**Wooden four-wheel motorized car kit**

**Who and why**
- We sell craft and science kits to schools through yearly catalogue tenders. Teachers want a small wooden car that a class can build and then drive.
- About 20,000 kits a year. This is a cheap product: cost comes before finish, and each tender is won on price.

**What it must do**
- Drive straight on a classroom floor at 0.25 to 0.6 m/s, so that a pupil can walk beside it.
- Climb a 10° ramp made from a drawing board.
- Pass over a 4 mm cable lying between its wheels.
- Run on 3 V from ordinary household cells, at 0.75 W rated input, for two 45-minute lessons on one set.

**Size and mass**
- At most 110 × 90 × 80 mm, closed and ready to run.
- At most 130 g with cells.

**In the hands of pupils**
- Pupils finish the car with a screwdriver, wood glue and a small hammer. No soldering in class.
- They change the cells without tools, and nothing comes loose that could get lost.
- The motor must not run while the cells are uncovered.
- A cell put in backwards, or wheels held fast by hand, must do no harm.

**Knocks**
- A hand presses down on the car with 30 N: no bent axle.
- A pupil pulls sideways on a wheel with 60 N: nothing comes off.
- The car falls 0.75 m from a table: the cells stay in.

**Surroundings**
- Dry indoor rooms, 10 to 35 °C, with dust and hair on the floor.

**Open**
- Processes and suppliers are free to choose.

# The design

**What the ramp and the hands ask**

I budget 100 g; adding up the pieces gives 114 g, so I calculate with the heavier figure, 1.12 N. On the 10° ramp that needs 1.12 × sin 10° = 0.19 N, or 4.1 mN·m at a 21 mm wheel radius. If half the weight stands on the driven axle, the tyres need a friction of 0.19/0.55 = 0.35. Plywood discs would be the cheapest wheels, but I expect only about 0.3 from wood on a varnished board. So each wheel gets a lugged TPE tyre, 42 mm across, stretched over a PP rim.

The 30 N hand load is worst on top of one side wall, right over the rear axle. The wall stands 15 mm from the middle and the tread 34 mm, so the near wheel carries 30 × 49/68 = 22 N. The middle of the tread stands 22.9 mm outside the nearest rear bearing. A 2 mm axle then sees 22 × 22.9/0.785 = 640 MPa. Soft wire, at about 350 MPa, would bend, so both axles are hardened boron steel.

For cells I compare AA with AAA. Two AA cells weigh about 23 g more than two AAA, which takes the car to 137 g, over the limit. With AAA, 90 minutes at 0.25 A uses 375 mAh, about half of what I expect from an alkaline cell.

**Getting 48:1 under the floor**

I choose a bought 130-size motor. It gives 0.45 mN·m at 7,200 rpm and stalls at 1.5 mN·m, so it runs free near 10,300 rpm. To stay under 0.6 m/s the reduction must be at least 38:1. A single belt from the 2 mm shaft would need a 76 mm pulley, larger than the wheels. Two gear stages would need wheels of about 56 teeth at module 0.5. The rear axle would hang about 5 mm lower, and the car would grow to at least 77 mm high. That fits, but spends more than half the height in hand to save one gear.

I take three stages, 9:36, 11:33 and 9:36, which make 48:1. The motor lies lengthwise, and its pinion drives a crown gear that runs free on the rear axle. That gear drives a compound gear on a pin 11.25 mm behind, which drives back to an output gear pressed on the axle. Three stages thus need only two centre lines besides the motor's. The crown gear's 9.7 mm radius, 0.6 mm of room and a 1 mm wall set the axle 11.3 mm below the base.

At 70% efficiency the axle gets 0.45 × 48 × 0.7 = 15 mN·m at 150 rpm, against the 4.1 needed. With the wheels held, 50 mN·m puts 50/9 = 5.6 N on the last teeth. On a 3.6 mm face that is about 10 MPa, easy for acetal. On the floor the tyres slip first, near 0.56 × 0.6 × 21 = 7 mN·m.

The bearings are greased plain holes, 2.12 mm in the ABS gear case and 2.2 mm in the front bracket. The motor's housing ends 42.7 mm ahead of the rear axle. The front bracket, 15.6 mm long, begins 1 mm further on, which puts the front axle at 51.5 mm. It hangs only 5.3 mm under the base, so the body stands 6.6° nose down. That stance brings the motor's housing to about 5 mm from the floor.

**A lid that stops the motor**

The body is a 3 mm plywood base with two upright walls, 24 mm apart, and the cells lie between them. A screwed lid needs a tool, and a lid that slides right out gets lost. Mine stays captive. Its front tabs run in keyholes in the walls and its rear tabs in open notches. Pushed back 12.3 mm, the rear tabs are free, the front tabs stand in the keyholes' round heads, and the lid swings up.

Under the lid hangs a striker of two plywood layers. One finger presses a lever micro switch while the lid is forward. I expect the switch to open in the first 3 to 4 mm of the slide, well before the lid can lift. The other finger catches a blade moulded on the cell holder. The catch overlaps the blade by 1.4 mm; the lid's 0.2 mm side play leaves 1.2 mm to bend. I estimate that the lid lets go at 6 N. A plywood keeper hangs 0.6 mm over the cells, to hold them in during a fall. A ribbon lifts them for changing.

Lips in front of the contact plates let a cell's plus nub through but stop a flat end, so a reversed cell makes no contact.

The wiring is one loop: cells, resettable fuse, stop switch, plug, main switch, motor. The loop has about 4.6 Ω: 2.7 in the motor, 1.1 in the fuse and 0.8 in the cells, springs and contacts. A stall so draws 3/4.6 = 0.65 A from fresh cells, and the fuse trips from about 0.6 A. It holds 0.30 A at 23 °C and 0.24 A at 40 °C, which leaves 0.30 − 0.06 × 12/17 = 0.26 A at 35 °C, just over the rated 0.25 A. The next smaller fuse would hold only about 0.21 A there, and a hard-worked car might trip it. The plug passes a 6 × 4.2 mm window in the base, so the drive comes off with four screws and no soldering iron.

**Making and building 20,000**

The seven plywood pieces are laser-cut, which needs no tooling and lets me tune the base's slots: 0.2 mm across for glue and 0.3 mm endwise. Screw pilots are drilled. The gears, case halves, bracket, holder, rims and tyres are moulded; at this volume small moulds are worth having. They ask for 0.5 to 1° of draft on most walls and thick faces cored out. The contacts are stamped brass. Motor, switches, fuse, plug, screws and gear pin are bought.

Our shop closes and solders the drive and fits out the holder. The class then screws the holder, front bracket and drive to the base, plugs in, and lays in the cells. It glues the striker and keeper under the lid and adds the top screw. The walls are glued in with the lid held between them, slid back. Last come the front axle, two loose spacers and the wheels, tapped on with the other end backed.

**Against the brief**

- Size: met, 99 × 78 × 72 mm. Mass: met, 114 g by the sum of the pieces.
- Speed: met by calculation, 0.33 m/s at rated torque and at most 0.47 m/s unloaded. Straight running: to be tested.
- Ramp: torque met, 15 against 4.1 mN·m; grip to be tested.
- 4 mm cable: met, about 5 mm at the lowest place, under the motor's front end.
- Supply: met, 3 V × 0.25 A = 0.75 W. Two lessons per set: to be tested, at 35 °C too, where the fuse holds 0.26 A and has little to spare.
- No soldering in class: met. Whether a small hammer seats the wheels is to be tested. Cell change without tools or loose parts: met. A second hold on the lid over such small cells: missed.
- Motor off with the cells uncovered: met by the layout, as the switch opens within about 4 mm and the rear tabs hold the lid down for the first 7 mm; the switching point is to be tested.
- Reversed cell: met, the lips stand 0.65 mm before the plate, which a nub of at least 0.8 mm reaches and a flat end doesn't. Held wheels: to be tested, in a cool room too. Tired cells at 2.4 V give 0.52 A, which doesn't trip the fuse, and at 10 °C it trips only from about 0.67 A, which even fresh cells may not reach. The winding then takes up to 0.67² × 2.7 = 1.2 W. The main switch carries the same current, above its rated 0.5 A, so one rated above 0.67 A must replace it.
- 30 N hand: to be tested. The rear axle sees 640 MPa, against about 900 that this steel can reach when hardened; rims and bearings are unproven.
- 60 N pull: to be tested. Taken at the hub, it loads each of two drive screws with 60 × 11.3/25.2/2 = 13 N, in 2.8 mm of plywood. Taken at one edge of the tyre, it would bend the axle, at 60 × 21/0.785 = 1,600 MPa. Both axles must therefore grow, with hubs, gears and bearings to suit; at 3 mm they would see 60 × 21/2.65 = 475 MPa. The wheels' press fits are also unproven.
- Fall: to be tested, on the tail too. There the lid's own mass may carry it past the 6 N catch, so the second catch, still missing, must also hold it forward.
- Dust, hair and 10 to 35 °C: to be tested; the bearings have no seals.
- Cost: not costed; parts, laser time, shop work and the moulds' share per kit must be added up before a tender.

Two weak spots stay open. The main switch's knob points at the floor, so the falls must include landings on it. The gears have contact ratios of only about 1.1 to 1.2 with all play taken up, so they must first prove themselves in a run under load.

**The lid still needs a second catch**

The lid opens without a tool, although an AAA cell is small enough to count as a small part. It needs a second catch that a pupil holds aside with one hand while the other slides the lid. Still to be worked out are its place, clear of the striker and the stop switch, the spring that brings it back, and a grip that small fingers can reach. Where toy rules ask for a tool to reach such cells, this lid needs a lock; that goes against the brief, so the buyer must say which rules the tenders name.

The model below doesn't have this catch, the thicker axles or the stronger main switch yet, and that holds up its release.

design.py (build123d, millimetres) builds the pieces and their assembly, and ends with product, the parts list, where each made piece names the folder of its shop programs. Its other words: bodies: what moves as one, the first standing still; joins: how the copies of a body hold; joints: a tree, each at 0 in the pose drawn; after: joints that move first; holds_by: the pair that keeps a setting, or hand, or load; flexible: thin and springy; stops: copies that meet at the end of a range; couples: gears, screws, belts and cables; followers: pushed along until they touch; rolls: how it runs on the floor; cables: drawn only; order: each copy with the way it comes from, and how far; show: about six seconds of the product at work; slack: loose by nature, but captive; along: threaded on before the wire is fixed; in_place: wound, tied or threaded where it sits; limbs: a latch, tab or flap that bends as part of its piece; yearly: how many are made in a year; spec: the ratings, loads, sizes and flows of such a product; turn: leaves its place by turning; drives: what moves each axis. Part 1 of 2:

FILE: design.py
"""Wooden four-wheel car kit: a plywood box on a 48:1 rear drive, with a lid over the cells that slides back by hand, stops the motor and swings up.

Chassis coordinates: x forward from the middle of the base, y to the left, z up from the base's top face.
The front axle hangs closer under the base than the rear one, so the chassis stands nose down.
"""
import math

from build123d import *


# Mouldings
DRAFT, ROOT_R, RIB = 1, 0.4, 1.1

# Plywood body
PLY = 3
BODY_LENGTH = 93
BASE_WIDTH = 37
BASE_CORNER = 4
TUNNEL_WIDTH = 24
WALL_Y = (TUNNEL_WIDTH + PLY) / 2
WALL_HEIGHT = 35
WALL_CORNER = 3.5
WALL_TAB_X, WALL_TAB_LENGTH, TAB_LEAD = (-25, 25), 15, 0.6
TAB_END_PLAY, TAB_GLUE_GAP = 0.3, 0.2
FOOT_NOTCH_X, FOOT_NOTCH_WIDTH, FOOT_NOTCH_HEIGHT = -8, 2.5, 4.5
TRACK_Z, TRACK_HEIGHT = 24, 3.4
KEYHOLE_REAR, KEYHOLE_LENGTH, KEYHOLE_HEAD = 12.2, 17.5, 7
REAR_NOTCH_LENGTH = 7
NOTCH_LEAD = 0.3  # guides the lid's rear tabs in
WOOD_PILOT, PEG_HOLE_PLAY = 1.5, 0.15
PLUG_WINDOW_AT, PLUG_WINDOW = (9.5, 8.9), (6, 4.2)

# Top plate
LID_LENGTH, LID_WIDTH = 94, TUNNEL_WIDTH - 0.4
LID_Z = TRACK_Z + (TRACK_HEIGHT - PLY) / 2
LID_CORNER = 2
LID_TAB_FRONT, LID_TAB_WIDTH, LID_TAB_REACH = 28, 3.5, 18
LID_REAR_TAB_REACH = 14
LID_TRAVEL = LID_TAB_FRONT - LID_TAB_WIDTH - KEYHOLE_REAR
LID_SWING = 90
LID_PIVOT_X = LID_TAB_FRONT + LID_Z - TRACK_Z
LID_OPEN_X = LID_PIVOT_X - LID_TRAVEL + LID_Z - TRACK_Z  # its underside when it stands open
STRIKER_X, STRIKER_D = -4.5, 1.7
STRIKER_LENGTH, STRIKER_PILOT, STRIKER_CLEAR = 8, 1.3, 1.8

# Striker, two plies that the top screw holds under the lid, and the cell keeper that hangs from them
STRIKER_Z = LID_Z - 2 * PLY
STRIKER_REAR, STRIKER_SPINE, STRIKER_BAR = -24, 10, 7.5
CAM_Y, CAM_FRONT, CAM_LEAD, CAM_LEAD_ANGLE = 7.6, 14, 2.5, 30
CATCH_Y, CATCH_WIDTH, CATCH_RISE, CATCH_CREST, CATCH_ANGLE, CATCH_LEAD_ANGLE = -8.3, 3.3, 1.6, 0.8, 45, 30
KEEPER_X, KEEPER_WIDTH, KEEPER_TAB, KEEPER_GAP = -20, 15, 5, 0.6

# Axles
AXLE_D, AXLE_LENGTH, AXLE_CHAMFER = 2, 65, 0.3
AXLE_GRIP, GEAR_GRIP, END_KNURL = 1.91, 1.95, 6  # press bores in PP and in acetal; the rims' knurls stand to 2.05, the output gear's to 2.2
AXLE_BEARING, DRIVE_BEARING = 2.2, 2.12  # plain and greased, in the bracket and in the gear case
AXLE_SHOULDER_D = 3.6
REAR_X, REAR_DROP = -25, 11.3
FRONT_X, FRONT_DROP = 26.5, 5.3
REAR_Z, FRONT_Z = -PLY - REAR_DROP, -PLY - FRONT_DROP
RAKE = math.degrees(math.atan2(FRONT_Z - REAR_Z, FRONT_X - REAR_X))
COLLAR_D, COLLAR_BORE, COLLAR_PLAY = 4, 2.5, 0.4  # loose spacers on the front axle, each with this end play

# Wheels: z runs outward from the tyre's open edge
WHEEL_Y = 24
TYRE_R, TYRE_WIDTH = 21, 15.2
TYRE_EDGE_R, TYRE_CROWN_R, TYRE_INSIDE_R = 20.2, 20.4, 19.2
BAND_FROM, BAND_TO = 5.7, 8.8
GROOVES, GROOVE_WIDTH = 56, 1
LUGS, LUG_WIDTH, LUG_END = 20, 3.1, 14.3
LUG_TAPER, SHOULDER_Z = 3, 12.5
PANEL_WIDTH, PANEL_HEIGHT = 3.2, 0.25
SIDEWALL_Z, SIDEWALL_R = 11.3, 17
RIM_R, RIM_LIP_Z = 14.3, 14.8
TYRE_BORE_R = 14  # stretched 2.5% over the rim
CORING_R, CORING_WIDTH, CORING_DEPTH = 16.1, 2, 2.2  # hollows the sidewall from inside
BARREL_R, BARREL_Z, RIM_WALL = 10.4, 9, 1.2
SPOKES, SPOKE_WIDTH, SPOKE_TIP = 8, 2.3, 1.5
FINS, FIN_R, FIN_Z, FIN_THICK = 4, 18.9, 4, 1.2
CAP_R, CAP_Z = 5.8, 11
CAP_DIMPLES, CAP_DIMPLE_R, DIMPLE_D, NUT_D, NUT_PIP_D, NUT_DEEP = 8, 3.8, 1, 3.2, 1, 0.6
HUB_D, HUB_Z = 4.6, 0.5
TYRE_TURNS = {"rear": (16, 0), "front": (14, 2)}
RIM_TURNS = {"rear": (36, 0), "front": (12, 8)}

# Gear train, module 0.5, 9:36 x 11:33 x 9:36 = 48:1
# Tooth force opens the centres by the play of the bores, 0.13 at 9:36 and 0.19 at 11:33; the contact ratios are then still 1.16 and 1.13
MODULE, PRESSURE_ANGLE, DEDENDUM, BACKLASH, CROWN_BACKLASH, ROOT_FILLET = 0.5, 20, 1.4, 0.06, 0.2, 0.15
PINION = dict(teeth=9, shift=0.45, tip=2.89)
CROWN_PINION = dict(teeth=11, shift=0.4, tip=3.41)
IDLER_WHEEL = dict(teeth=33, shift=0.3, tip=8.89)
OUTPUT_WHEEL = dict(teeth=36, shift=-0.3, tip=9.34)
CROWN_TEETH, CROWN_INNER, CROWN_OUTER = 36, 8.7, 9.7
CENTRES = 11.25
STAGES = (CROWN_TEETH / PINION["teeth"], IDLER_WHEEL["teeth"] / CROWN_PINION["teeth"], OUTPUT_WHEEL["teeth"] / PINION["teeth"])
PIN_D, PIN_LENGTH, PIN_FROM = 1.5, 18, -4
PIN_OVER = 0.5  # room for the longest pin that ISO 2338 allows
GEAR_PLAY, PIN_PLAY, GEAR_HUB_D, GEAR_WEB, END_PLAY, FINGER_PLAY = 0.12, 0.02, 4.4, 1.5, 0.1, 0.2
# Depths from the case's parting face toward the right side
# Crown gear, axle shoulder and output gear float together between cover and case; tooth force holds them toward the case, and the crown keeps its backlash at either end
CROWN_HUB, CROWN_TIPS, CROWN_FACE, CROWN_BACK, CROWN_END, CROWN_FLOAT = -3, 1.97, 3.1, 4.2, 7.4, 0.15
IDLER_FROM, IDLER_STEP, IDLER_END = 4.7, 7.2, 12
OUTPUT_FROM, OUTPUT_TO, THRUST_FACE = 8, 11.6, IDLER_END + END_PLAY
AXLE_THRUST_FACE, PIN_FLOOR = THRUST_FACE + END_PLAY, PIN_FROM + PIN_LENGTH + PIN_OVER + END_PLAY
PINION_LENGTH = 4.5

# Motor, size 130, to the FA-130's outline
MOTOR_D, MOTOR_FLATS, MOTOR_LENGTH = 20.1, 15.1, 25
MOTOR_NOSE_D, MOTOR_NOSE, MOTOR_TAIL_D, MOTOR_TAIL, MOTOR_SHAFT = 6.15, 1.6, 10, 2, 9.5
MOTOR_FACE = 16.2  # ahead of the rear axle
TAG_BACK, TAG_SPREAD, TAG_EYE, TAG_TIP = 22.8, 3.5, 10.2, 11.5
MOTOR_RPM, MOTOR_RATED, MOTOR_STALL, GEAR_EFFICIENCY = 7200, 0.00045, 0.0015, 0.7  # as fed through the cells, their springs and the fuse

# Gear case: x from the rear axle, z from the parting face
CASE_WALL = 1.3
CASE_REAR, CASE_STEP, CASE_FRONT = -22, -16, 11.3
CASE_Y, CASE_DEPTH, CASE_DEEP = 1.2, 8.9, 14
CASE_CORNER, CASE_NOSE_CORNER = 3, 6
CROWN_ROOM, CROWN_ROOM_DEPTH, CROWN_ROOM_RUNOUT = 0.6, 4.8, 1.5  # round the crown gear's rim, for the play of its bores and its gate's stub of 0.2 at most
SLEEVE_R, SLEEVE_EDGE, MOTOR_PLAY, CAN_PLAY, BOSS_PLAY = 11.2, 0.8, 0.1, 0.3, 0.05
SLEEVE_END = MOTOR_FACE + MOTOR_LENGTH + 2 * MOTOR_PLAY + CASE_WALL
BULKHEAD = MOTOR_FACE - 2 * MOTOR_PLAY - CASE_WALL
CASE_BOSS_D, CASE_SCREWS = 4.2, [(-19, -8.3), (13, 7.8)]
CASE_PEGS = [(x, -y) for x, y in CASE_SCREWS]
TAIL_SCREW = (44, -7.6)
PEG_D, PEG_LENGTH, BOSS_HOLE_DEPTH = 1.6, 2.5, 5.7
BEARING_BOSS_D, PIN_BOSS_D, BEARING_PROUD = 4.6, 3.6, 1
EAR_WIDTH, EAR_THICK, EAR_REACH, EAR_SCREW = 7, 1.2, 14, 11.2
CASE_EARS, COVER_EARS, EAR_RAIL_X, EAR_GUSSET = (-18.3, 19), (-14, 19), 1.9, 5
KEY_X, KEY_LENGTH, KEY_HEIGHT = 19, 10, 1.5
BUTTRESS_PROUD, BUTTRESS_HEIGHT, BUTTRESS_DEEP = 0.8, 7, 12.2
SCREW_D, SCREW_CLEAR, PLASTIC_PILOT = 2, 2.2, 1.6
SHORT_SCREW, SWITCH_SCREW, LONG_SCREW = 4, 12, 14

# Terminal well on the gear cover, round the motor's tags, the main switch and the socket: y runs down from the motor's axis
WELL_REAR, WELL_FRONT, WELL_TOP, WELL_WALL, WELL_RIM, WELL_STOP, SEAT_PLAY = 23.6, 41.8, -6.9, 1, 13, 1.1, 0.05

# Main switch, SS12D00 pattern; its knob points at the floor
SWITCH_DEEP, SWITCH_WIDE, SWITCH_HIGH, SWITCH_Y = 3.6, 8.6, 3.7, 3.6
SWITCH_PITCH, SWITCH_PIN, SWITCH_PIN_THICK, SWITCH_KNOB, SWITCH_KNOB_LENGTH, SWITCH_TRAVEL = 2.5, 3.5, 0.4, 1.5, 5, 2
SWITCH_X, SWITCH_Z = WELL_REAR + WELL_WALL + SEAT_PLAY + SWITCH_WIDE / 2, CASE_DEPTH + SWITCH_HIGH / 2
WELL_BOTTOM = SWITCH_Y + SWITCH_DEEP + SEAT_PLAY + WELL_WALL

# Socket and plug, JST ZH, two poles; the socket opens to the rear
SOCKET_LENGTH, SOCKET_WIDE, SOCKET_HIGH, SOCKET_PIN, SOCKET_PITCH, SOCKET_WALL = 4.5, 4.5, 3.5, 3.4, 1.5, 0.45
PLUG_IN, PLUG_OUT, PLUG_KEY, PLUG_GRIP = 3.5, 1.5, 0.8, 0.04
SOCKET_Y, SOCKET_Z = WELL_TOP + WELL_WALL + SEAT_PLAY + SOCKET_WIDE / 2, CASE_DEPTH + SOCKET_HIGH / 2
LEAD_D, LEAD_BEND = 0.9, 3

# Front axle bracket
BRACKET_LENGTH, BRACKET_WIDTH, BRACKET_PLATE, BRACKET_CHEEK = 15.6, 30, 1.2, 2
BRACKET_EYE_R, BRACKET_SHOULDER, BRACKET_RIB_X, BRACKET_RIB = 3, 4, 7, 2.5
BRACKET_SCREWS = [(x * 4, y * 8.5) for x in (-1, 1) for y in (-1, 1)]  # ahead of and behind the axle, where a driver passes it
COLLAR_LENGTH = WHEEL_Y + HUB_Z - BRACKET_WIDTH / 2 - COLLAR_PLAY

# Cell holder, for two IEC R03 (AAA) cells; the usual ready-made ones are wider than the tunnel
CELL_D, CELL_LENGTH, CELL_Y = 10.3, 44.3, 5.35
HOLDER_WIDTH, HOLDER_WALL, HOLDER_BACK, HOLDER_FLOOR = 23.6, 1.1, 1.3, 1.2
HOLDER_REAR, HOLDER_FRONT, HOLDER_END_HEIGHT, HOLDER_SIDE_HEIGHT, HOLDER_GUSSET = -47, 4.3, 9.6, 7, 6
BAY_REAR, BAY_FRONT = HOLDER_REAR + HOLDER_BACK, HOLDER_FRONT - HOLDER_WALL
CRADLE_X, CRADLE_HEIGHT = (-38.5, -3.5), 0.3
CELL_Z = HOLDER_FLOOR + CRADLE_HEIGHT + CELL_D / 2
PARTING_RIBS, PARTING_RIB_HEIGHT = [(-26.5, -18), (-9, -5.5)], 2.8
MARK_X, MARK_SIZE, MARK_BAR, MARK_DEPTH = (-34.5, -7.3), 3.6, 0.8, 0.25
HOLDER_SCREWS, HOLDER_PEGS, HOLDER_PEG_D, HOLDER_PEG_LENGTH = [(-30, 0), (19, 1.5)], [(-41.5, 0), (9, -4.5)], 3, 1.5
DECK_RIGHT, DECK_LEFT, DECK_FRONT, DECK_EAR_R, DECK_RIB = -11, 4.6, 14.8, 2.8, 2
POST_SIZE, POST_PILOT_Z, POST_CORE_Z, PILLAR_D, PILLAR_PEG, LID_STOP_HEIGHT = 4.2, 9.2, 8, 2.8, 3.5, 8
# The detent blade is pushed 1.2 mm aside with 3.3 N, at a strain of 1.2%; the lid leaves it at about 6 N
BLADE_REAR, BLADE_FRONT, BLADE_Y, BLADE_THICK, BLADE_HEIGHT, BLADE_EDGE = 5.4, 12.4, -8.35, 1.9, 21, 0.5

# Pull ribbon
RIBBON_X, RIBBON_WIDTH, RIBBON_THICK, RIBBON_SLOT_Y, RIBBON_GLUED, RIBBON_TAIL = -13.5, 6, 0.15, -9.6, 7, 12

# Cell contacts
PLATE, PLATE_BEND_R, PLATE_WIDTH, PLATE_GRIP, PLATE_LEAD, PLATE_SHOULDER, PLATE_STAND = 0.3, 0.6, 6.4, 0.1, 0.5, 8.4, 8.8
BARB_Z, BARB_DEPTH, BARB_RAMP = 3, 0.4, 1.6
TAG_LEAN, TAG_LENGTH, TAG_WIDTH, TAG_HOLE = 45, 4.5, 3, 0.9
BRIDGE_BAR, BRIDGE_LIP_LEAN, BRIDGE_LIP = 2.4, 30, 1.6
# The lips of each slot stand 0.65 before the plate: an R03's plus nub (3.8 across, 0.8 long at least) reaches it, the flat end of a reversed cell doesn't
SLOT_LIP, SLOT_MOUTH = 0.7, 4.4
# A coil lies within the 4.3 mm flat of each minus pole (IEC R03); it presses 3.1 N, and 2.5 N on the shortest cell
COIL_WIRE, COIL_D, COIL_TURNS, COIL_FREE = 0.35, 4, 5, 9
COIL_FITTED = BAY_FRONT - BAY_REAR - 2 * PLATE - CELL_LENGTH

# Stop switch, a lever micro switch of the KW10 pattern that lies flat ahead of the cells: x from its middle, y from its holes
# It is skewed, so that the striker clears the lever's hinge; with the lid against the far wall the lever is still pressed 0.6 past its switching point
STOP_AT, STOP_Z, STOP_SKEW = (9.1, 1.2), 16.2, 6
STOP_LENGTH, STOP_THICK, STOP_FOOT, STOP_TOP, STOP_HOLES, STOP_HOLE_D = 12.8, 5.8, -1.5, 5, 6.5, 2.1
STOP_PITCH, STOP_PIN, STOP_PIN_WIDE, STOP_PIN_THICK = 5.08, 3.5, 0.9, 0.4
LEVER_HINGE, LEVER_RISE, LEVER_LENGTH, LEVER_WIDE, LEVER_THICK, LEVER_FREE = (-5.2, 4.4), 1.2, 12.5, 4, 0.3, 18  # it switches at 5.5 degrees
STOP_PLACE = Pos(*STOP_AT, STOP_Z) * Rot(0, 0, STOP_SKEW)
LEVER_AT, PILLAR_AT, POST_AT, COMMON_PIN = [tuple((STOP_PLACE * Pos(*point)).position)[:2]
                                            for point in (LEVER_HINGE, (-STOP_HOLES / 2, 0), (STOP_HOLES / 2, 0), (-STOP_PITCH, STOP_FOOT - STOP_PIN / 2))]
CAM_REACH = (CAM_FRONT - LEVER_AT[0], CAM_Y - LEVER_AT[1])
LEVER_PRESSED = math.degrees(math.acos(LEVER_RISE / math.hypot(*CAM_REACH)) - math.atan2(*CAM_REACH))

# Resettable fuse, radial
FUSE_D, FUSE_THICK, FUSE_PITCH, FUSE_WIRE, FUSE_Y, FUSE_Z = 7.4, 3.1, 5.1, 0.5, -2.6, 7.3

BOTTOM = (Align.CENTER, Align.CENTER, Align.MIN)


def polar(radius, angle):
    return radius * math.cos(angle), radius * math.sin(angle)


def panel(x0, x1, y0, y1, rear=0, front=0):
    """A rectangle between the given lines, its corners rounded at the rear (x0) and front (x1) end."""
    with BuildSketch() as sketch:
        with Locations(((x0 + x1) / 2, (y0 + y1) / 2)):
            Rectangle(x1 - x0, y1 - y0)
        for end, radius in ((0, rear), (-1, front)):
            if radius:
                fillet(sketch.vertices().group_by(Axis.X)[end], radius)
    return sketch.sketch


def slab(outline, z0, z1, draft=0):
    """The outline, true at z0, drawn to z1 and narrowing by the draft."""
    with BuildPart() as part:
        extrude(outline.moved(Location((0, 0, z0))), amount=abs(z1 - z0), dir=(0, 0, math.copysign(1, z1 - z0)), taper=draft)
    return part.part


def turned(profile):
    """The closed (r, z) profile revolved about z."""
    with BuildPart() as part:
        with BuildSketch(Plane.XZ):
            with BuildLine():
                Polyline(*profile, close=True)
            make_face()
        revolve(axis=Axis.Z)
    return part.part


def peg(at, d, z0, z1, draft=0):
    """A round of diameter d at z0 that narrows toward z1 by the draft."""
    narrow = d / 2 - abs(z1 - z0) * math.tan(math.radians(draft))
    return turned([(0, z0), (d / 2, z0), (narrow, z1), (0, z1)]).moved(Location((*at, 0)))


def bore(d, z0, z1, lead=0.3):
    """A through bore with a lead-in at both mouths."""
    return turned([(0, z0), (d / 2 + lead, z0), (d / 2, z0 + lead), (d / 2, z1 - lead), (d / 2 + lead, z1), (0, z1)])


def socket(at, d, mouth, floor, draft=0, lead=0.3):
    """A blind hole with a lead-in, of diameter d halfway down."""
    inward, lean = math.copysign(lead, floor - mouth), abs(floor - mouth) / 2 * math.tan(math.radians(draft))
    return turned([(0, mouth), (d / 2 + lead, mouth), (d / 2 + lean, mouth + inward), (d / 2 - lean, floor), (0, floor)]).moved(Location((*at, 0)))


def web_groove(inner, outer, floor, face):
    """A ring groove that cores a thick face out, down or up to its floor."""
    with BuildPart() as groove:
        add(turned([(inner, face), (inner + 0.2, floor), (outer - 0.2, floor), (outer, face)]))
        fillet(groove.edges().group_by(Axis.Z)[0 if floor < face else -1], ROOT_R)
    return groove.part


# ---------------------------------------------------------------- plywood

def base_pilots():
    """Under the drive's four ears, the bracket's four screws and the holder's two."""
    ears = [(REAR_X + x, CASE_Y + side * EAR_SCREW) for side, places in ((-1, CASE_EARS), (1, COVER_EARS)) for x in places]
    return ears + [(FRONT_X + x, y) for x, y in BRACKET_SCREWS] + HOLDER_SCREWS


def make_base():
    with BuildPart() as base:
        with BuildSketch():
            RectangleRounded(BODY_LENGTH, BASE_WIDTH, BASE_CORNER)
            with Locations([(x, side * WALL_Y) for x in WALL_TAB_X for side in (-1, 1)]):
                Rectangle(WALL_TAB_LENGTH + TAB_END_PLAY, PLY + TAB_GLUE_GAP, mode=Mode.SUBTRACT)
            with Locations((REAR_X + KEY_X, CASE_Y)):
                Rectangle(KEY_LENGTH + TAB_END_PLAY, PLY + TAB_GLUE_GAP, mode=Mode.SUBTRACT)
            with Locations(HOLDER_PEGS):
                Circle((HOLDER_PEG_D + PEG_HOLE_PLAY) / 2, mode=Mode.SUBTRACT)
            with Locations(PLUG_WINDOW_AT):
                RectangleRounded(*PLUG_WINDOW, 0.8, mode=Mode.SUBTRACT)
        extrude(amount=PLY)
        with Locations([(x, y, PLY) for x, y in base_pilots()]):
            Hole(WOOD_PILOT / 2)
    return base.part


def make_side_wall():
    head_x, head_z = KEYHOLE_REAR + KEYHOLE_HEAD / 2, TRACK_Z + TRACK_HEIGHT
    nose_x = KEYHOLE_REAR + KEYHOLE_LENGTH - TRACK_HEIGHT / 2
    with BuildPart() as wall:
        with BuildSketch() as outline:
            Rectangle(BODY_LENGTH, WALL_HEIGHT, align=(Align.CENTER, Align.MIN))
            fillet(outline.vertices().group_by(Axis.Y)[-1], WALL_CORNER)
            with Locations([(x, 0) for x in WALL_TAB_X]):
                Rectangle(WALL_TAB_LENGTH, PLY, align=(Align.CENTER, Align.MAX))
            chamfer(outline.vertices().group_by(Axis.Y)[0], TAB_LEAD)
            # Foot notch: a spare way out for leads
            with Locations((FOOT_NOTCH_X, 0)):
                RectangleRounded(FOOT_NOTCH_WIDTH, 2 * FOOT_NOTCH_HEIGHT, 0.5, mode=Mode.SUBTRACT)
            # The rear notch holds the lid down
            with Locations((-BODY_LENGTH / 2, TRACK_Z)):
                Rectangle(REAR_NOTCH_LENGTH, TRACK_HEIGHT, align=Align.MIN, mode=Mode.SUBTRACT)
            chamfer(outline.vertices().group_by(Axis.X)[0].filter_by_position(Axis.Y, TRACK_Z - 0.1, TRACK_Z + TRACK_HEIGHT + 0.1), NOTCH_LEAD)
            # The lid's tab slides in the keyhole's run and turns in its head
            with BuildLine():
                Polyline((KEYHOLE_REAR, head_z), (KEYHOLE_REAR, TRACK_Z), (nose_x, TRACK_Z))
                ThreePointArc((nose_x, TRACK_Z), (KEYHOLE_REAR + KEYHOLE_LENGTH, TRACK_Z + TRACK_HEIGHT / 2), (nose_x, head_z))
                Line((nose_x, head_z), (KEYHOLE_REAR + KEYHOLE_HEAD, head_z))
                ThreePointArc((KEYHOLE_REAR + KEYHOLE_HEAD, head_z), (head_x, head_z + KEYHOLE_HEAD / 2), (KEYHOLE_REAR, head_z))
            make_face(mode=Mode.SUBTRACT)
        extrude(amount=PLY)
    return wall.part


def make_top_plate():
    with BuildPart() as plate:
        with BuildSketch() as outline:
            Rectangle(LID_LENGTH, LID_WIDTH)
            fillet(outline.vertices().group_by(Axis.X)[-1], LID_CORNER)
            with Locations((LID_TAB_FRONT - LID_TAB_WIDTH / 2, 0)):
                SlotOverall(2 * LID_TAB_REACH, LID_TAB_WIDTH, rotation=90)
            with Locations((-LID_LENGTH / 2, 0)):  # rear tabs, which stop on the ends of their notches
                Rectangle(REAR_NOTCH_LENGTH + (LID_LENGTH - BODY_LENGTH) / 2, 2 * LID_REAR_TAB_REACH, align=(Align.MIN, Align.CENTER))
        extrude(amount=PLY)
        with Locations((STRIKER_X, 0, PLY)):
            Hole(STRIKER_CLEAR / 2)
    return plate.part


def make_striker():
    """Its left finger, flush with the lid's edge, presses the stop switch's lever; the catch on its right finger lies ahead of the detent blade."""
    slope = lambda angle: math.tan(math.radians(angle))
    bar_rear, bar_front, left = STRIKER_X - STRIKER_BAR / 2, STRIKER_X + STRIKER_BAR / 2, LID_WIDTH / 2
    catch_foot = BLADE_FRONT - BLADE_EDGE
    crest, crest_y = catch_foot + CATCH_RISE / slope(CATCH_ANGLE), CATCH_Y - CATCH_RISE
    catch_end = crest + CATCH_CREST + CATCH_RISE / slope(CATCH_LEAD_ANGLE)
    with BuildPart() as striker:
        with BuildSketch():
            with BuildLine():
                Polyline((bar_rear, CATCH_Y), (catch_foot, CATCH_Y), (crest, crest_y), (crest + CATCH_CREST, crest_y), (catch_end, CATCH_Y), (catch_end, CATCH_Y + CATCH_WIDTH),
                         (bar_front, CATCH_Y + CATCH_WIDTH), (bar_front, CAM_Y), (CAM_FRONT, CAM_Y), (CAM_FRONT + CAM_LEAD, CAM_Y + CAM_LEAD * slope(CAM_LEAD_ANGLE)),
                         (CAM_FRONT + CAM_LEAD, left), (bar_rear, left), close=True)
            make_face()
            add(panel(STRIKER_REAR, STRIKER_X, -STRIKER_SPINE / 2, STRIKER_SPINE / 2, rear=2))
            with Locations((KEEPER_X, 0)):
                Rectangle(PLY + TAB_GLUE_GAP, KEEPER_TAB + TAB_GLUE_GAP, mode=Mode.SUBTRACT)
        extrude(amount=PLY)
        with Locations((STRIKER_X, 0, PLY)):
            Hole(STRIKER_PILOT / 2)
    return striker.part


def make_cell_keeper():
    """Hangs across both cells and keeps them in their bay while the lid is down. Its tab ends on the lid, at y = 0."""
    shoulder, foot = LID_Z - STRIKER_Z + TAB_END_PLAY, LID_Z - CELL_Z - CELL_D / 2 - KEEPER_GAP
    with BuildPart() as keeper:
        with BuildSketch() as outline:
            Rectangle(KEEPER_TAB, foot, align=(Align.CENTER, Align.MAX))
            chamfer(outline.vertices().group_by(Axis.Y)[-1], TAB_LEAD)
            add(panel(-KEEPER_WIDTH / 2, KEEPER_WIDTH / 2, -foot, -shoulder, 1, 1))
        extrude(amount=PLY)
    return keeper.part


# ---------------------------------------------------------------- wheels and axles

def make_tyre():
    lug_section = [(SIDEWALL_R - 0.4, SIDEWALL_Z), (TYRE_CROWN_R - 1, BAND_TO), (TYRE_R, BAND_TO), (TYRE_R - 0.2, LUG_END), (SIDEWALL_R + 1, LUG_END + 0.5), (SIDEWALL_R - 0.4, LUG_END + 0.5)]
    with BuildPart() as tyre:
        # Carcass: a cup, open toward the car
        with BuildSketch(Plane.XZ) as section:
            with BuildLine():
                Polyline((TYRE_INSIDE_R, 0), (TYRE_EDGE_R, 0), (TYRE_CROWN_R, BAND_FROM), (TYRE_R, BAND_FROM), (TYRE_R, BAND_TO),
                         (TYRE_EDGE_R, BAND_TO), (TYRE_EDGE_R - 0.3, SHOULDER_Z), (SIDEWALL_R + 1.3, SHOULDER_Z + 0.2), (SIDEWALL_R + 0.6, LUG_END - 0.2), (SIDEWALL_R, LUG_END - 0.1),
                         (SIDEWALL_R - 0.1, TYRE_WIDTH), (RIM_R + 0.2, TYRE_WIDTH), (RIM_R, LUG_END - 0.2), (TYRE_BORE_R, LUG_END - 0.6), (TYRE_BORE_R, SIDEWALL_Z + 0.5), (RIM_R + 0.1, SIDEWALL_Z),
                         (FIN_R, SIDEWALL_Z), (FIN_R, FIN_Z), (FIN_R - 0.4, FIN_Z - 0.3), (FIN_R - 0.4, FIN_Z - 0.8), close=True)  # the bead behind the rim's fins
            make_face()
            fillet([v for v in section.vertices() if abs(v.Y - TYRE_WIDTH) < 0.01], 0.45)
            fillet([v for v in section.vertices() if abs(v.Y - SHOULDER_Z) < 0.01], 0.9)
        revolve(axis=Axis.Z)
        # Fine grooves across the centre band
        with BuildSketch(Plane.XY.offset(BAND_FROM)):
            with PolarLocations(TYRE_CROWN_R + 0.05, GROOVES):
                Rectangle(1, GROOVE_WIDTH, align=(Align.MIN, Align.CENTER))
        extrude(amount=BAND_TO - BAND_FROM - 0.3, mode=Mode.SUBTRACT)
        # Lugs on the outer shoulder
        lug = turned(lug_section) & slab(panel(SIDEWALL_R - 1, TYRE_R + 1, -LUG_WIDTH / 2, LUG_WIDTH / 2), BAND_TO, TYRE_WIDTH, LUG_TAPER)
        with PolarLocations(0, LUGS):
            add(lug)
        # Low panels on the inner shoulder, between the lugs
        panel_section = [(TYRE_EDGE_R - 0.5, 0), (TYRE_EDGE_R + PANEL_HEIGHT, 0), (TYRE_CROWN_R + PANEL_HEIGHT, BAND_FROM), (TYRE_EDGE_R - 0.5, BAND_FROM)]
        low = turned(panel_section) & slab(panel(TYRE_INSIDE_R, TYRE_R + 1, -PANEL_WIDTH / 2, PANEL_WIDTH / 2), BAND_FROM, 0, DRAFT)
        with PolarLocations(0, LUGS, start_angle=180 / LUGS):
            add(low)
        # The sidewall is cored to an even wall
        add(web_groove(CORING_R - CORING_WIDTH / 2, CORING_R + CORING_WIDTH / 2, SIDEWALL_Z + CORING_DEPTH, SIDEWALL_Z), mode=Mode.SUBTRACT)
        # The rim's seat
        add(turned([(0, FIN_Z), (FIN_R, FIN_Z), (FIN_R, SIDEWALL_Z), (0, SIDEWALL_Z)]), mode=Mode.SUBTRACT)
    return tyre.part


def rib(profile, width, z0, z1, draft, tip=None):
    """A radial rib on +x with the given (r, z) outline, of this width at z0 and thinner toward z1; tip: its width at the outer end, if that differs."""
    inner, outer = min(r for r, _ in profile) - 0.5, max(r for r, _ in profile) + 0.5
    with BuildSketch() as plan:
        with BuildLine():
            Polyline((inner, -width / 2), (outer, -(tip or width) / 2), (outer, (tip or width) / 2), (inner, width / 2), close=True)
        make_face()
    with BuildPart() as part:
        with BuildSketch(Plane.XZ):
            with BuildLine():
                Polyline(*profile, close=True)
            make_face()
        extrude(amount=width, both=True)
        add(slab(plan.sketch, z0, z1, draft), mode=Mode.INTERSECT)
    return part.part


def make_rim():
    ledge_z, cap_under = RIM_LIP_Z - 1.3, CAP_Z - 1.3
    with BuildPart() as rim:
        # Lip, ledge and barrel
        with BuildSketch(Plane.XZ) as section:
            with BuildLine():
                Polyline((RIM_R + 0.05, SIDEWALL_Z), (RIM_R, RIM_LIP_Z), (RIM_R - 1, RIM_LIP_Z), (RIM_R - 2, ledge_z), (BARREL_R + 0.7, ledge_z),
                         (BARREL_R, ledge_z - 0.7), (BARREL_R - 0.1, BARREL_Z), (BARREL_R + RIM_WALL - 0.1, BARREL_Z), (BARREL_R + RIM_WALL, SIDEWALL_Z), close=True)
            make_face()
            fillet([v for v in section.vertices() if v.Y > ledge_z - 0.01], 0.35)
        revolve(axis=Axis.Z)
        # Hub and its cap
        add(turned([(0, HUB_Z), (HUB_D / 2 - 0.15, HUB_Z), (HUB_D / 2, BARREL_Z), (HUB_D / 2, cap_under), (CAP_R - 0.9, cap_under), (CAP_R - 0.85, BARREL_Z),
                    (CAP_R + 0.1, BARREL_Z), (CAP_R, CAP_Z - 0.3), (CAP_R - 0.3, CAP_Z), (0, CAP_Z)]))
        # Spokes fall and widen from the barrel to the cap
        spoke_outline = [(CAP_R - 0.4, BARREL_Z), (BARREL_R + 0.5, BARREL_Z), (BARREL_R + 0.5, ledge_z - 0.8), (BARREL_R - 0.6, ledge_z - 0.8), (CAP_R + 1, CAP_Z - 0.7), (CAP_R - 0.4, CAP_Z - 0.7)]
        spoke = rib(spoke_outline, SPOKE_WIDTH, BARREL_Z, RIM_LIP_Z, 2, SPOKE_TIP)
        # Fins behind the spokes carry the tread
        fin_outline = [(HUB_D / 2 - 0.5, CAP_Z - 1), (HUB_D / 2 - 0.5, BARREL_Z - 2), (BARREL_R, BARREL_Z - 2), (FIN_R - 4, FIN_Z), (FIN_R - 0.4, FIN_Z), (FIN_R, FIN_Z + 0.4),
                    (FIN_R + 0.05, SIDEWALL_Z), (BARREL_R + 0.6, SIDEWALL_Z), (BARREL_R + 0.6, BARREL_Z + 0.3), (CAP_R - 0.4, BARREL_Z + 0.3), (CAP_R - 0.4, CAP_Z - 1)]
        fin = rib(fin_outline, FIN_THICK, SIDEWALL_Z, 0, 0.6)
        with PolarLocations(0, SPOKES):
            add(spoke)
        with PolarLocations(0, FINS):
            add(fin)
        # Mock hub nut and wheel bolts
        add(turned([(NUT_PIP_D / 2, CAP_Z), (NUT_PIP_D / 2 + 0.1, CAP_Z - NUT_DEEP), (NUT_D / 2 - 0.2, CAP_Z - NUT_DEEP), (NUT_D / 2, CAP_Z)]), mode=Mode.SUBTRACT)
        with BuildSketch(Plane.XY.offset(CAP_Z)):
            with PolarLocations(CAP_DIMPLE_R, CAP_DIMPLES):
                Circle(DIMPLE_D / 2)
        extrude(amount=-0.25, mode=Mode.SUBTRACT)
        # Blind bore: the axle's end stops on its floor
        seat = AXLE_LENGTH / 2 - WHEEL_Y
        add(turned([(0, HUB_Z), (AXLE_GRIP / 2 + 0.3, HUB_Z), (AXLE_GRIP / 2, HUB_Z + 0.4), (AXLE_GRIP / 2, seat), (0, seat)]), mode=Mode.SUBTRACT)
    return rim.part


def make_front_axle():
    """A hardened rod with a fine knurl under each rim; the knurls are drawn smooth"""
    with BuildPart() as axle:
        Cylinder(AXLE_D / 2, AXLE_LENGTH)
        chamfer(axle.edges().filter_by(GeomType.CIRCLE), AXLE_CHAMFER)
    return axle.part


def make_rear_axle():
    """The same rod with a headed shoulder: the output gear is pressed against it on a higher knurl, and the crown gear runs on its other face."""
    with BuildPart() as axle:
        add(make_front_axle())
        add(peg((0, 0), AXLE_SHOULDER_D, CROWN_END - CASE_Y, OUTPUT_FROM - CASE_Y))
    return axle.part


def make_collar():
    """A length of tube that runs loose between the bracket and a front wheel's hub."""
    with BuildPart() as collar:
        with BuildSketch():
            Circle(COLLAR_D / 2)
            Circle(COLLAR_BORE / 2, mode=Mode.SUBTRACT)
        extrude(amount=COLLAR_LENGTH)
    return collar.part


def make_axle_bracket():
    """z runs down from the base."""
    inner = BRACKET_WIDTH / 2 - BRACKET_CHEEK
    with BuildPart() as bracket:
        add(slab(panel(-BRACKET_LENGTH / 2, BRACKET_LENGTH / 2, -BRACKET_WIDTH / 2, BRACKET_WIDTH / 2), 0, FRONT_DROP + BRACKET_EYE_R + 1, DRAFT))
        with BuildSketch(Plane.XZ):  # the cheeks' outline
            with BuildLine():
                slant = math.radians(15)
                shoulder = (BRACKET_EYE_R * math.cos(slant), FRONT_DROP + BRACKET_EYE_R * math.sin(slant))
                foot = BRACKET_EYE_R + 0.5
                flank = [(BRACKET_LENGTH, 0), (BRACKET_LENGTH, BRACKET_SHOULDER), (foot, BRACKET_SHOULDER), shoulder]
                Polyline(*[(-x, z) for x, z in reversed(flank)], *flank)
                ThreePointArc(shoulder, (0, FRONT_DROP + BRACKET_EYE_R), (-shoulder[0], shoulder[1]))
            make_face()
        extrude(amount=BRACKET_WIDTH, both=True, mode=Mode.INTERSECT)
        with BuildSketch(Plane.YZ) as between_cheeks:
            with Locations((0, BRACKET_PLATE)):
                Trapezoid(2 * inner, 2 * FRONT_DROP, 90 + DRAFT, align=(Align.CENTER, Align.MIN))
            fillet(between_cheeks.vertices().group_by(Axis.Y)[0], ROOT_R)
        extrude(amount=BRACKET_LENGTH, both=True, mode=Mode.SUBTRACT)
        for x in (-BRACKET_RIB_X, 0, BRACKET_RIB_X):  # ribs between the cheeks
            add(slab(panel(x - RIB / 2, x + RIB / 2, -inner - 0.5, inner + 0.5), BRACKET_PLATE - 0.1, BRACKET_PLATE + BRACKET_RIB, DRAFT))
        add(Plane.XZ.shift_origin((0, 0, FRONT_DROP)) * bore(AXLE_BEARING, -BRACKET_WIDTH / 2, BRACKET_WIDTH / 2, 0.4), mode=Mode.SUBTRACT)
        with Locations([(x, -y, BRACKET_PLATE) for x, y in BRACKET_SCREWS]):
            Hole(SCREW_CLEAR / 2)
    return bracket.part


# ---------------------------------------------------------------- gears

def half_tooth(radius, teeth, shift):
    """Half the angle that an involute tooth spans at this radius."""
    alpha, pitch_r = math.radians(PRESSURE_ANGLE), MODULE * teeth / 2
    thick = MODULE * (math.pi / 2 + 2 * shift * math.tan(alpha)) - BACKLASH
    there = math.acos(min(pitch_r * math.cos(alpha) / radius, 1))
    return thick / (2 * pitch_r) + math.tan(alpha) - alpha - math.tan(there) + there


def spur(teeth, shift, tip):
    """An involute gear with one tooth on +x."""
    root = MODULE * (teeth / 2 - DEDENDUM + shift)
    start = max(root + ROOT_FILLET, MODULE * teeth / 2 * math.cos(math.radians(PRESSURE_ANGLE)))
    radii = [start + (tip - start) * (k / 4) ** 1.5 for k in range(5)]
    flank = [(r, half_tooth(r, teeth, shift)) for r in radii]
    foot, toe, step = flank[0][1], ROOT_FILLET / root, 2 * math.pi / teeth
    with BuildSketch() as gear:
        with BuildLine():
            for k in range(teeth):
                middle = k * step
                for side in (-1, 1):
                    Spline([polar(r, middle + side * a) for r, a in flank])
                    if start > root + ROOT_FILLET:
                        Line(polar(root + ROOT_FILLET, middle + side * foot), polar(start, middle + side * foot))
                    ThreePointArc([polar(root + ROOT_FILLET * up, middle + side * (foot + toe * out)) for up, out in ((1, 0), (0.3, 0.3), (0, 1))])
                ThreePointArc([polar(tip, middle + side * flank[-1][1]) for side in (-1, 0, 1)])
                ThreePointArc([polar(root, middle + a) for a in (foot + toe, step / 2, step - foot - toe)])
        make_face()
    return gear.sketch


def crown_tooth():
    """At each radius the tooth is the rack that meshes with the motor's pinion there."""
    with BuildPart() as tooth:
        for radius in (CROWN_INNER, CROWN_OUTER + 0.1):
            rolling = radius / STAGES[0]
            slope = math.tan(math.acos(MODULE * PINION["teeth"] / 2 * math.cos(math.radians(PRESSURE_ANGLE)) / rolling))
            half = rolling * (math.pi / PINION["teeth"] - half_tooth(rolling, PINION["teeth"], PINION["shift"])) - CROWN_BACKLASH / 2
            with BuildSketch(Plane.YZ.offset(radius)):
                with BuildLine():
                    Polyline([(side * (half + (z - rolling) * slope), z) for side, z in ((-1, CROWN_TIPS), (1, CROWN_TIPS), (1, CROWN_FACE), (-1, CROWN_FACE))], close=True)
                make_face()
        loft(ruled=True)
    return tooth.part


def make_pinion():
    with BuildPart() as pinion:
        extrude(spur(**PINION), amount=PINION_LENGTH)
        add(bore(GEAR_GRIP, 0, PINION_LENGTH, 0.2), mode=Mode.SUBTRACT)
    return pinion.part


def make_crown_gear():
    """Runs free on the rear axle."""
    with BuildPart() as gear:
        with PolarLocations(0, CROWN_TEETH):
            add(crown_tooth())
        add(peg((0, 0), 2 * CROWN_OUTER, 0, CROWN_BACK), mode=Mode.INTERSECT)
        add(peg((0, 0), 2 * CROWN_OUTER, CROWN_FACE, CROWN_BACK))
        add(peg((0, 0), GEAR_HUB_D, CROWN_FACE, CROWN_HUB, DRAFT))
        add(slab(spur(**CROWN_PINION), CROWN_BACK, CROWN_END))
        add(bore(AXLE_D + GEAR_PLAY, CROWN_HUB, CROWN_END), mode=Mode.SUBTRACT)
    return gear.part


def make_compound_gear():
    """Runs free on the pin behind the axle."""
    with BuildPart() as gear:
        add(slab(spur(**IDLER_WHEEL), IDLER_FROM, IDLER_STEP))
        add(web_groove(3.1, 6.5, IDLER_FROM + GEAR_WEB, IDLER_STEP), mode=Mode.SUBTRACT)
        add(slab(spur(**PINION), IDLER_STEP, IDLER_END))
        add(bore(PIN_D + GEAR_PLAY, IDLER_FROM, IDLER_END, 0.2), mode=Mode.SUBTRACT)
    return gear.part


def make_output_gear():
    with BuildPart() as gear:
        add(slab(spur(**OUTPUT_WHEEL), OUTPUT_FROM, OUTPUT_TO))
        add(web_groove(2.6, 6.9, OUTPUT_FROM + GEAR_WEB, OUTPUT_TO), mode=Mode.SUBTRACT)
        add(peg((0, 0), GEAR_HUB_D, OUTPUT_FROM, THRUST_FACE))
        add(bore(GEAR_GRIP, OUTPUT_FROM, THRUST_FACE, 0.2), mode=Mode.SUBTRACT)
    return gear.part


# ---------------------------------------------------------------- gear case

def chamber(rear, front, corners, depth, wall=0, edge=ROOT_R):
    """A drafted box with rounded corners on the parting face; with a wall, the room inside it."""
    outline = panel(rear + wall, front - wall, wall - REAR_DROP, REAR_DROP - wall, *(radius - wall for radius in corners))
    with BuildPart() as part:
        extrude(outline, amount=depth - wall, taper=DRAFT)
        fillet(part.edges().group_by(Axis.Z)[-1], edge)
    return part.part


def sleeve(rear, front, radius, depth, edge=0):
    """Half of the motor can's flat-sided round, with drafted ends."""
    with BuildPart() as part:
        with BuildSketch(Plane.YZ.offset(rear - 1)):
            Circle(radius)
        extrude(amount=front - rear + 2)
        if edge:
            chamfer(part.edges().group_by(Axis.X)[-1], 1 + edge)
        add(slab(panel(rear, front, -radius - 1, radius + 1), 0, depth, DRAFT), mode=Mode.INTERSECT)
    return part.part


def motor_seat():
    """The can's pocket, and the seats of its nose and tail bosses."""
    with BuildPart() as seat:
        add(sleeve(MOTOR_FACE - 2 * MOTOR_PLAY, SLEEVE_END - CASE_WALL, (MOTOR_D + CAN_PLAY) / 2, (MOTOR_FLATS + CAN_PLAY) / 2))
        for d, start in ((MOTOR_NOSE_D, BULKHEAD - 1), (MOTOR_TAIL_D, SLEEVE_END - CASE_WALL - 1)):
            with BuildSketch(Plane.YZ.offset(start)):
                Circle((d + BOSS_PLAY) / 2)
            extrude(amount=CASE_WALL + 2)
    return seat.part


def ear(x, up):
    """A slotted, gusseted foot that bears on the base with two flat rails; up is the sign of y toward the base."""
    across = lambda outer, inner: sorted((up * (REAR_DROP - outer), up * (REAR_DROP - inner)))
    with BuildPart() as part:
        add(slab(panel(x - EAR_WIDTH / 2, x + EAR_WIDTH / 2, *across(0.05, EAR_THICK + 0.1)), 0, EAR_REACH, 0.5))
        add(slab(panel(x - EAR_WIDTH / 2, x + EAR_WIDTH / 2, *across(0.5, 3.5)), 0, CASE_DEPTH - 2, 0.5))  # its root on the case
        for side in (-1, 1):
            add(slab(panel(x + side * EAR_RAIL_X - RIB / 2, x + side * EAR_RAIL_X + RIB / 2, *across(0, 0.5)), 0, EAR_REACH))
            edge = x + side * (EAR_WIDTH - RIB) / 2
            gusset = slab(panel(edge - RIB / 2 - 0.1, edge + RIB / 2 + 0.1, *across(0.5, EAR_GUSSET)), 0, EAR_REACH, 0.5)
            with BuildSketch(Plane.YZ.offset(edge), mode=Mode.PRIVATE) as slope:
                with BuildLine():
                    Polyline([(up * (REAR_DROP - down), z) for down, z in ((0, 0), (EAR_GUSSET, 0), (EAR_GUSSET, CASE_DEPTH + 0.5), (EAR_THICK + 0.6, EAR_REACH), (0, EAR_REACH))], close=True)
                make_face()
            add(gusset & extrude(slope.sketch, amount=RIB, both=True, mode=Mode.PRIVATE))
        with BuildSketch(Plane.XZ):
            with Locations((x, EAR_REACH)):
                SlotCenterToCenter(2 * (EAR_REACH - EAR_SCREW), SCREW_CLEAR, rotation=90)
        extrude(amount=REAR_DROP, both=True, mode=Mode.SUBTRACT)
    return part.part


def mounting(ears, up):
    """What both halves have: two ears, half of the key that locates the drive in the base, and a lug for the screw at the motor's tail."""
    top, (lug_x, lug_y) = up * REAR_DROP, TAIL_SCREW
    with BuildPart() as part:
        for x in ears:
            add(ear(x, up))
        with BuildSketch(mode=Mode.PRIVATE) as key:
            with Locations((KEY_X, top + up * (KEY_HEIGHT - 1) / 2)):
                Rectangle(KEY_LENGTH, KEY_HEIGHT + 1)
            chamfer(key.vertices().group_by(Axis.Y)[-1 if up > 0 else 0], TAB_LEAD)
        add(slab(key.sketch, 0, PLY / 2, DRAFT))
        add(peg((lug_x, up * lug_y), CASE_BOSS_D + 0.3, 0, CASE_DEPTH, DRAFT))
        add(slab(panel(SLEEVE_END - CASE_WALL, lug_x, up * lug_y - RIB, up * lug_y + RIB), 0, CASE_DEPTH - 2.4, DRAFT))
    return part.part


def case_room():
    relief_r = CROWN_OUTER + CROWN_ROOM
    with BuildPart() as room:
        add(chamber(CASE_REAR, CASE_FRONT, (CASE_CORNER, CASE_NOSE_CORNER), CASE_DEPTH, CASE_WALL))
        add(chamber(CASE_STEP, CASE_FRONT, (CASE_NOSE_CORNER, CASE_NOSE_CORNER), CASE_DEEP, CASE_WALL))
        add(sleeve(0, BULKHEAD, SLEEVE_R - CASE_WALL - 0.2, CASE_DEPTH - CASE_WALL))
        # Roof and floor are relieved where the crown gear's rim passes them
        add(turned([(0, 0), (relief_r, 0), (relief_r - CROWN_ROOM_DEPTH * math.tan(math.radians(DRAFT)), CROWN_ROOM_DEPTH),
                    (CROWN_OUTER, CROWN_ROOM_DEPTH + CROWN_ROOM_RUNOUT), (0, CROWN_ROOM_DEPTH + CROWN_ROOM_RUNOUT)]))
        for at in CASE_SCREWS + CASE_PEGS:
            add(peg(at, CASE_BOSS_D, 0, CASE_DEPTH, -DRAFT), mode=Mode.SUBTRACT)
        for at, d, face in (((0, 0), BEARING_BOSS_D, AXLE_THRUST_FACE), ((-CENTRES, 0), PIN_BOSS_D, THRUST_FACE)):  # thrust faces for the gears
            add(peg(at, d, face, CASE_DEEP), mode=Mode.SUBTRACT)
    return room.part


def make_gear_case():
    """The right half, which holds the gears; y is up."""
    with BuildPart() as case:
        add(chamber(CASE_STEP, CASE_FRONT, (CASE_NOSE_CORNER, CASE_NOSE_CORNER), CASE_DEEP, edge=1.2))
        add(chamber(CASE_REAR, CASE_FRONT, (CASE_CORNER, CASE_NOSE_CORNER), CASE_DEPTH))
        add(sleeve(CASE_FRONT - 4, SLEEVE_END, SLEEVE_R, CASE_DEPTH, SLEEVE_EDGE))
        add(slab(panel(CASE_FRONT - 1, CASE_FRONT + BUTTRESS_PROUD, -BUTTRESS_HEIGHT / 2, BUTTRESS_HEIGHT / 2), CASE_DEPTH - 0.5, BUTTRESS_DEEP, DRAFT))
        add(mounting(CASE_EARS, 1))
        for at, proud in (((0, 0), BEARING_PROUD), ((-CENTRES, 0), BEARING_PROUD + PIN_OVER)):
            add(peg(at, BEARING_BOSS_D, CASE_DEEP - 0.5, CASE_DEEP + proud, DRAFT))
        add(case_room(), mode=Mode.SUBTRACT)
        add(motor_seat(), mode=Mode.SUBTRACT)
        add(bore(DRIVE_BEARING, AXLE_THRUST_FACE, CASE_DEEP + BEARING_PROUD), mode=Mode.SUBTRACT)
        add(socket((-CENTRES, 0), PIN_D + PIN_PLAY, THRUST_FACE, PIN_FLOOR), mode=Mode.SUBTRACT)
        for at in (*CASE_SCREWS, TAIL_SCREW):
            add(socket(at, PLASTIC_PILOT, 0, BOSS_HOLE_DEPTH, 0.5), mode=Mode.SUBTRACT)
        for at in CASE_PEGS:
            add(socket(at, PEG_D + 0.1, 0, BOSS_HOLE_DEPTH, 0.5), mode=Mode.SUBTRACT)
    return case.part


def cover_room():
    with BuildPart() as room:
        add(chamber(CASE_REAR, BULKHEAD + CASE_WALL, (CASE_CORNER, CASE_CORNER), CASE_DEPTH, CASE_WALL))
        for at in CASE_SCREWS + CASE_PEGS:
            add(peg(at, CASE_BOSS_D, 0, CASE_DEPTH, -DRAFT), mode=Mode.SUBTRACT)
        for x, y in CASE_SCREWS[1:] + CASE_PEGS[1:]:  # the front bosses are tied into their corners
            add(slab(panel(x - 1.6, x + 3, *sorted((y, math.copysign(REAR_DROP, y)))), 0, CASE_DEPTH, -DRAFT), mode=Mode.SUBTRACT)
        add(peg((0, 0), BEARING_BOSS_D, CROWN_FLOAT - CROWN_HUB, CASE_DEPTH, -DRAFT), mode=Mode.SUBTRACT)
        add(peg((-CENTRES, 0), CASE_BOSS_D, 0, CASE_DEPTH, -DRAFT), mode=Mode.SUBTRACT)
    return room.part


def cover_coring():
    """The bosses of the pegs and of the gear pin are hollowed from outside."""
    with BuildPart() as coring:
        for x, y in CASE_PEGS:
            add(peg((x, -y), SCREW_CLEAR + 0.15, CASE_DEPTH, CASE_WALL + 0.5, 0.5))
        add(peg((-CENTRES, 0), SCREW_CLEAR, CASE_DEPTH, CASE_WALL - PIN_FROM, DRAFT))
    return coring.part

def terminal_well():
    """A fence round the motor's tags, with seats whose walls and stops take the push on the switch's knob and on the plug."""
    rear, front, top, bottom = WELL_REAR + WELL_WALL, WELL_FRONT - WELL_WALL, WELL_TOP + WELL_WALL, WELL_BOTTOM - WELL_WALL
    switch_end, switch_back = SWITCH_X + SWITCH_WIDE / 2 + SEAT_PLAY, SWITCH_Y - SEAT_PLAY
    socket_end, socket_side = WELL_REAR + SOCKET_LENGTH + SEAT_PLAY, SOCKET_Y + SOCKET_WIDE / 2 + SEAT_PLAY
    knob_way = (SWITCH_KNOB + SWITCH_TRAVEL) / 2 + 0.3
    with BuildPart() as well:
        add(slab(panel(WELL_REAR, WELL_FRONT, WELL_TOP, WELL_BOTTOM, 0.5, 1), CASE_DEPTH - 2.4, WELL_RIM, 0.5))
        add(slab(panel(rear, front, top, bottom), CASE_DEPTH, WELL_RIM, -0.5), mode=Mode.SUBTRACT)
        add(slab(panel(WELL_REAR - 1, rear + 1, top, socket_side), CASE_DEPTH, WELL_RIM, -0.5), mode=Mode.SUBTRACT)
        add(slab(panel(SWITCH_X - knob_way, SWITCH_X + knob_way, bottom - 1, WELL_BOTTOM + 1), CASE_DEPTH + 0.7, WELL_RIM, -0.5), mode=Mode.SUBTRACT)
        # Low stops pass under the pins
        for stop in ((rear - 0.3, switch_end + WELL_WALL, switch_back - WELL_WALL, switch_back), (switch_end, switch_end + WELL_WALL, switch_back - 0.5, bottom + 0.3),
                     (socket_end, socket_end + WELL_WALL, top - 0.3, socket_side + 0.5), (rear - 0.3, socket_end + WELL_WALL, socket_side, socket_side + WELL_WALL)):
            add(slab(panel(*stop), CASE_DEPTH, CASE_DEPTH + WELL_STOP))
    return well.part


def make_gear_cover():
    """The left half; y is down."""
    with BuildPart() as cover:
        add(chamber(CASE_REAR, BULKHEAD + CASE_WALL, (CASE_CORNER, CASE_CORNER), CASE_DEPTH))
        add(sleeve(CASE_FRONT, SLEEVE_END, SLEEVE_R, CASE_DEPTH, SLEEVE_EDGE))
        add(mounting(COVER_EARS, -1))
        add(terminal_well())
        add(peg((0, 0), BEARING_BOSS_D, CASE_DEPTH - 0.5, CASE_DEPTH + BEARING_PROUD, DRAFT))
        add(cover_room(), mode=Mode.SUBTRACT)
        add(motor_seat(), mode=Mode.SUBTRACT)
        # A half-round finger passes the crown gear's rim and locates the compound gear
        add(peg((-CENTRES, 0), CASE_BOSS_D, 0, FINGER_PLAY - IDLER_FROM, DRAFT) & slab(panel(CASE_REAR, -CENTRES, -3, 3), 0, -IDLER_FROM, DRAFT))
        add(peg((-CENTRES, 0), PIN_D + PIN_PLAY, -IDLER_FROM, -PIN_FROM), mode=Mode.SUBTRACT)
        # The axle runs in the outer end of its boss
        add(bore(DRIVE_BEARING, CROWN_FLOAT - CROWN_HUB, CASE_DEPTH + BEARING_PROUD), mode=Mode.SUBTRACT)
        add(peg((0, 0), DRIVE_BEARING + 0.3, CROWN_FLOAT - CROWN_HUB, CASE_DEPTH - 2, DRAFT), mode=Mode.SUBTRACT)
        for x, y in (*CASE_SCREWS, TAIL_SCREW):
            add(peg((x, -y), SCREW_CLEAR + 0.15, 0, CASE_DEPTH, 0.5), mode=Mode.SUBTRACT)
        for x, y in CASE_PEGS:
            add(turned([(0, 0), (PEG_D / 2, 0), (PEG_D / 2, 0.3 - PEG_LENGTH), (PEG_D / 2 - 0.3, -PEG_LENGTH), (0, -PEG_LENGTH)]).moved(Location((x, -y, 0))))
        add(cover_coring(), mode=Mode.SUBTRACT)
        # Window for the motor's tags and its cooling air
        tags = MOTOR_FACE + TAG_BACK
        add(slab(panel(tags - 4, tags + 1.6, -TAG_SPREAD - 1.7, TAG_SPREAD + 1.7, 1, 1), MOTOR_FLATS / 2 - 0.5, CASE_DEPTH + 1, -DRAFT), mode=Mode.SUBTRACT)
    return cover.part


# ---------------------------------------------------------------- cell holder and contacts

def ribbon_way():
    """The ribbon's end passes down through the floor and lies under it, on the base."""
    half = RIBBON_WIDTH / 2 + 0.3
    with BuildPart() as way:
        add(slab(panel(RIBBON_X - half, RIBBON_X + half, RIBBON_SLOT_Y - 0.5, RIBBON_SLOT_Y + 0.5), 0, HOLDER_FLOOR))
        add(slab(panel(RIBBON_X - half, RIBBON_X + half, RIBBON_SLOT_Y, RIBBON_SLOT_Y + RIBBON_GLUED + 1), 0, RIBBON_THICK + 0.05))
    return way.part
